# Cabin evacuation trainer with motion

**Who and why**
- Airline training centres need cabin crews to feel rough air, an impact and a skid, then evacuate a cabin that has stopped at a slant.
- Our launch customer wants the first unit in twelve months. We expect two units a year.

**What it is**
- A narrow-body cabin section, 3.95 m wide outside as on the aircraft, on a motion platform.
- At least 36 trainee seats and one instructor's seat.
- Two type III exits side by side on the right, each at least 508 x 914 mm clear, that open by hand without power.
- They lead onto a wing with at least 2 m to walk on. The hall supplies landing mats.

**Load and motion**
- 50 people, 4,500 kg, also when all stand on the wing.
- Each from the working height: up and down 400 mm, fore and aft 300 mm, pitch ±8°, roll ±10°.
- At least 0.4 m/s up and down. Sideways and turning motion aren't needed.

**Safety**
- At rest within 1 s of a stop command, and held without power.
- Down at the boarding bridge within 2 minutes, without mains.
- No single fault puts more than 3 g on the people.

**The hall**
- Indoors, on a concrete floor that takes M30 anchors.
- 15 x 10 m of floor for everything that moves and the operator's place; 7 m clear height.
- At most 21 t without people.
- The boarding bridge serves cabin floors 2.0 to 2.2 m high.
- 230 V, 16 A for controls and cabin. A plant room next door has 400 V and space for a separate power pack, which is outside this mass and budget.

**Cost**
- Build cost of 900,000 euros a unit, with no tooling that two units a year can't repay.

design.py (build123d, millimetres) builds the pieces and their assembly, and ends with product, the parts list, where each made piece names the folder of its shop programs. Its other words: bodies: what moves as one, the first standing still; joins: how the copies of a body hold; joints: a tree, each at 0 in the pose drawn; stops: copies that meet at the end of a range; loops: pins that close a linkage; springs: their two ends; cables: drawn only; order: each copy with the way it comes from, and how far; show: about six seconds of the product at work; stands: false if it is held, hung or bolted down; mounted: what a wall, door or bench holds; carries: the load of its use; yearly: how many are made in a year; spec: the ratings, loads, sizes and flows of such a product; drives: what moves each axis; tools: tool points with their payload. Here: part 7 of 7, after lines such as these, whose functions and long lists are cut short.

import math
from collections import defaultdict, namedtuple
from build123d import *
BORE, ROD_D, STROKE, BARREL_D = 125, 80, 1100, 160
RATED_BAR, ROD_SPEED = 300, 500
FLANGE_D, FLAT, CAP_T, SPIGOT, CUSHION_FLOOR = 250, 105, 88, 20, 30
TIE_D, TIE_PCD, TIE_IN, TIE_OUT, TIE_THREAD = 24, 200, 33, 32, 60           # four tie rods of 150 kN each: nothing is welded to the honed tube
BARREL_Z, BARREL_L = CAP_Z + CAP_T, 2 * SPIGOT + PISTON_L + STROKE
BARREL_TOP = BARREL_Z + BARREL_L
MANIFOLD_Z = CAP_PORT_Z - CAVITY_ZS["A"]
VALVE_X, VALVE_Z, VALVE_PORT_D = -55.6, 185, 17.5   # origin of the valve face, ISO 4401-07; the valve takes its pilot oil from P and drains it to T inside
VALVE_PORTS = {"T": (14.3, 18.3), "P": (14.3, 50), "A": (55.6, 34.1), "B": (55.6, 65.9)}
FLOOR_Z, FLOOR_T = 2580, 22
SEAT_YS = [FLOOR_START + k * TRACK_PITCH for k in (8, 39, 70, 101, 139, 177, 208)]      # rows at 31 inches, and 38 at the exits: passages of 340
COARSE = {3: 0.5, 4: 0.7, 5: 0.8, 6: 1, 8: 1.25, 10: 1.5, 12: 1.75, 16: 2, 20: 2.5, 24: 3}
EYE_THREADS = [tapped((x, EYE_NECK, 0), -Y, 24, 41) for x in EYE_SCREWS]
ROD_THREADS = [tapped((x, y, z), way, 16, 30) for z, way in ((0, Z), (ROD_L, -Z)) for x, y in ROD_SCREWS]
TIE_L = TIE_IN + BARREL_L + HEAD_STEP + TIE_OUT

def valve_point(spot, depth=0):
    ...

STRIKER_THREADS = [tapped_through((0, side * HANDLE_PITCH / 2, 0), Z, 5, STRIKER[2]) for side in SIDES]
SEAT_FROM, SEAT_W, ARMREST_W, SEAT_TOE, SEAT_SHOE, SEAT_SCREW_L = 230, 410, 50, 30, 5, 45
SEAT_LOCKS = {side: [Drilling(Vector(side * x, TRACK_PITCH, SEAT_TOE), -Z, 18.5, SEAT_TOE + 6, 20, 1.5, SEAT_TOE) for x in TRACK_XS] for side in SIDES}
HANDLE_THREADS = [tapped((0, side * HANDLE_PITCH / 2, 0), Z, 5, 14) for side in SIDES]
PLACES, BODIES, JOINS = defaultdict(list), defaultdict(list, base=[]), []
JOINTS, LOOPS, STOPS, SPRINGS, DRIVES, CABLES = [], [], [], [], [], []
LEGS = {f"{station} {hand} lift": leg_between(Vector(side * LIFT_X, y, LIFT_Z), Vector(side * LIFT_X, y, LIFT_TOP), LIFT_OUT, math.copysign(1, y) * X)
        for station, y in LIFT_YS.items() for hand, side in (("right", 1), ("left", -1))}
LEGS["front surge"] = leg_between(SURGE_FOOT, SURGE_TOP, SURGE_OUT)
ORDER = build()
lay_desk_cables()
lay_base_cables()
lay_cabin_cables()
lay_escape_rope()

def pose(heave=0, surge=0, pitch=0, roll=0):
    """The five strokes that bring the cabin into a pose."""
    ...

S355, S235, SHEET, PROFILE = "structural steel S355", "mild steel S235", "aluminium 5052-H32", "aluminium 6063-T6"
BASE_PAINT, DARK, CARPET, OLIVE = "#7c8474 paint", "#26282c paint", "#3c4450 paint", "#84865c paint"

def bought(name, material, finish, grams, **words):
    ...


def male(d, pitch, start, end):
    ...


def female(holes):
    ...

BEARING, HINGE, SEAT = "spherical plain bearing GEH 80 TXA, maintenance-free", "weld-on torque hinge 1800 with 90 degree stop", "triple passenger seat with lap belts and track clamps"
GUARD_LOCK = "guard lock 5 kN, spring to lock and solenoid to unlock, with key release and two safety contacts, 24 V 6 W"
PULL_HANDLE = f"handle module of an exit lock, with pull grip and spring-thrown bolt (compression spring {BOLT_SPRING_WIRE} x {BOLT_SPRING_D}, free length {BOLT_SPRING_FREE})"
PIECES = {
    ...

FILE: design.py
    "Rail plug": bought("ribbed plug for tube 36 x 3", "TPE", "white plastic", 6, flexible=True),
    "Post plug": bought("ribbed plug for square tube 55 x 6", "TPE", "white plastic", 14, flexible=True),
    "Balcony plug": bought("ribbed plug for square tube 45 x 3", "TPE", "white plastic", 10, flexible=True),
    "Strut grip": bought("strain relief grommet for tube 60 x 3 and a 10 mm cable", "rubber EPDM", "black rubber", 95, flexible=True),
    "Seat track": bought("aircraft seat track 40 x 22, pitch 25.4, drilled", "aluminium 7075-T6", "aluminium", 10500),
    "Right seat": bought(SEAT + ", right", "aluminium 6061-T6", "#28386c plastic", 52000, threads=female(SEAT_LOCKS[1])),
    "Left seat": bought(SEAT + ", left", "aluminium 6061-T6", "#28386c plastic", 52000, threads=female(SEAT_LOCKS[-1])),
    "Crew seat": bought("crew seat with four-point harness and a side console for two 22 mm units", "aluminium 6061-T6", "#28386c plastic", 24000),
    "Seat screw": bought("screw-down shear plunger M20 x 1.5 for seat track, with locking patch", "steel", "zinc steel", 150, threads=male(20, 1.5, 0, -SEAT_TOE)),
    "Subwoofer": bought("subwoofer 15 inch, 8 ohm 300 W, on steel runners", "plywood", "black paint", 38000),
    "Light": bought("self-adhesive LED batten 800, 24 V 12 W", "PC", "white plastic", 450),
    "Exit latch": bought("locking module of an exit lock, solenoid to lock and spring to unlock, with two safety contacts, 24 V 6 W", "zinc", "zinc steel", 600),
    "Pull case": bought(PULL_HANDLE, "aluminium A380", "aluminium", 400, threads=female(STRIKER_THREADS)),
    "Pull bolt": bought(PULL_HANDLE, "aluminium A380", "#c0281e paint", 270),
    "Pull spring": bought(PULL_HANDLE, "spring steel", "steel", 5),
    "Hatch seal": bought("self-adhesive EPDM foam seal 15 x 6, soft and semi-closed, 4 kPa when squeezed by a third", "foam", "black rubber", 40, flexible=True),
    "Door lock": bought(GUARD_LOCK, "zinc", "#c0281e paint", 1300),
    "Lock bolt": bought(GUARD_LOCK, "stainless steel 304", "stainless steel", 60),
    "Striker": bought("striker of the guard lock", "steel", "zinc steel", 900, threads=female(STRIKER_THREADS)),
    "Grease nipple": bought("grease nipple DIN 71412 A M8 x 1", "steel", "zinc steel", 4, threads=male(8, 1, 0, -5.5)),
    "Cable cleat": bought("weld-on twin cable cleat", S235, DARK, 1000),
    "Handle": bought("bow handle 160, M5", "PA6-GF30", "#c0281e plastic", 90, threads=female(HANDLE_THREADS)),
    "Hinge leaf": bought(HINGE, PROFILE, "aluminium", 1400),
    "Hinge knuckle": bought(HINGE, PROFILE, "aluminium", 2200),
}
PIECES["Eye"]["threads"] = female(EYE_THREADS)
PIECES["Rod"]["threads"] = female(ROD_THREADS)
PIECES["Tie rod"]["threads"] = male(TIE_D, COARSE[TIE_D], 0, TIE_THREAD) + male(TIE_D, COARSE[TIE_D], TIE_L - TIE_THREAD, TIE_L)
PIECES["Roof tube"]["inside"] = "black paint"
PIECES["Magnet screw, thread lock"]["finish"] = "stainless steel"       # not magnetic

PAYLOAD_KG = 4500                                   # 50 people
SEATS = [f"{name}-{k + 1}" for name in ("Right seat", "Left seat") for k in range(len(SEAT_YS))]
WALKWAY = [f"{strip} skin-1" for strip in ("Trailing", "Ramp", "Crest", "Leading")]


def on_cylinder(spot):
    return (LEGS["rear right lift"].at * Pos(Vector(spot))).position      # all five are alike

FLOWS = [{"of": "hydraulic oil", "bar": RATED_BAR, "bore": VALVE_PORT_D, "in": on_cylinder(valve_point(VALVE_PORTS[port], 3) + Vector(0, -FLAT, MANIFOLD_Z)), "out": on_cylinder(room)}
         for port, room in (("A", (0, -BORE / 4, BARREL_Z + 100)), ("B", (0, -(BORE + ROD_D) / 4, BARREL_TOP - 100)))]
product = {
    "name": "Airliner cabin crash simulator on a five-cylinder hydraulic motion platform",
    "yearly": 2,
    "pieces": PIECES,
    "bodies": BODIES,
    "joins": JOINS,
    "joints": sorted(JOINTS, key=lambda joint: joint["on"] == "cabin"),
    "loops": LOOPS,
    "stops": STOPS,
    "springs": SPRINGS,
    "drives": DRIVES,
    "tools": [{"on": "Aisle panel-2", "at": [0, -800, FLOOR_Z], "payload_kg": PAYLOAD_KG}],      # the people are spread over the cabin
    "cables": CABLES,
    "order": ORDER,
    "show": [{"move": pose(heave=300), "seconds": 0.9},                             # climb
             {"move": pose(heave=100, roll=-12), "seconds": 1.4},                   # rough air
             {"move": pose(heave=100), "seconds": 0.8},
             {"move": pose(surge=-100, pitch=-8), "seconds": 1.1},                  # dive
             {"move": pose(heave=-300, surge=250), "seconds": 1.6},                 # impact
             {"move": pose(heave=-100, roll=10), "seconds": 1.2}],                  # skid, and rest toward the wing
    "stands": False,
    "mounted": [f"Foot plate-{k + 1}" for k in range(len(PLACES["Foot plate"]))],
    "carries": [{"on": pieces, "newtons": round(PAYLOAD_KG * 9.81, -3)} for pieces in (SEATS, WALKWAY)],      # seated, and then on the wing
    "spec": {"grams": 19_000_000,
             "volts": 230, "flows": FLOWS, "loads": [{"in": f"Barrel-{k + 1}", "bar": RATED_BAR} for k in range(len(LEGS))]},
}
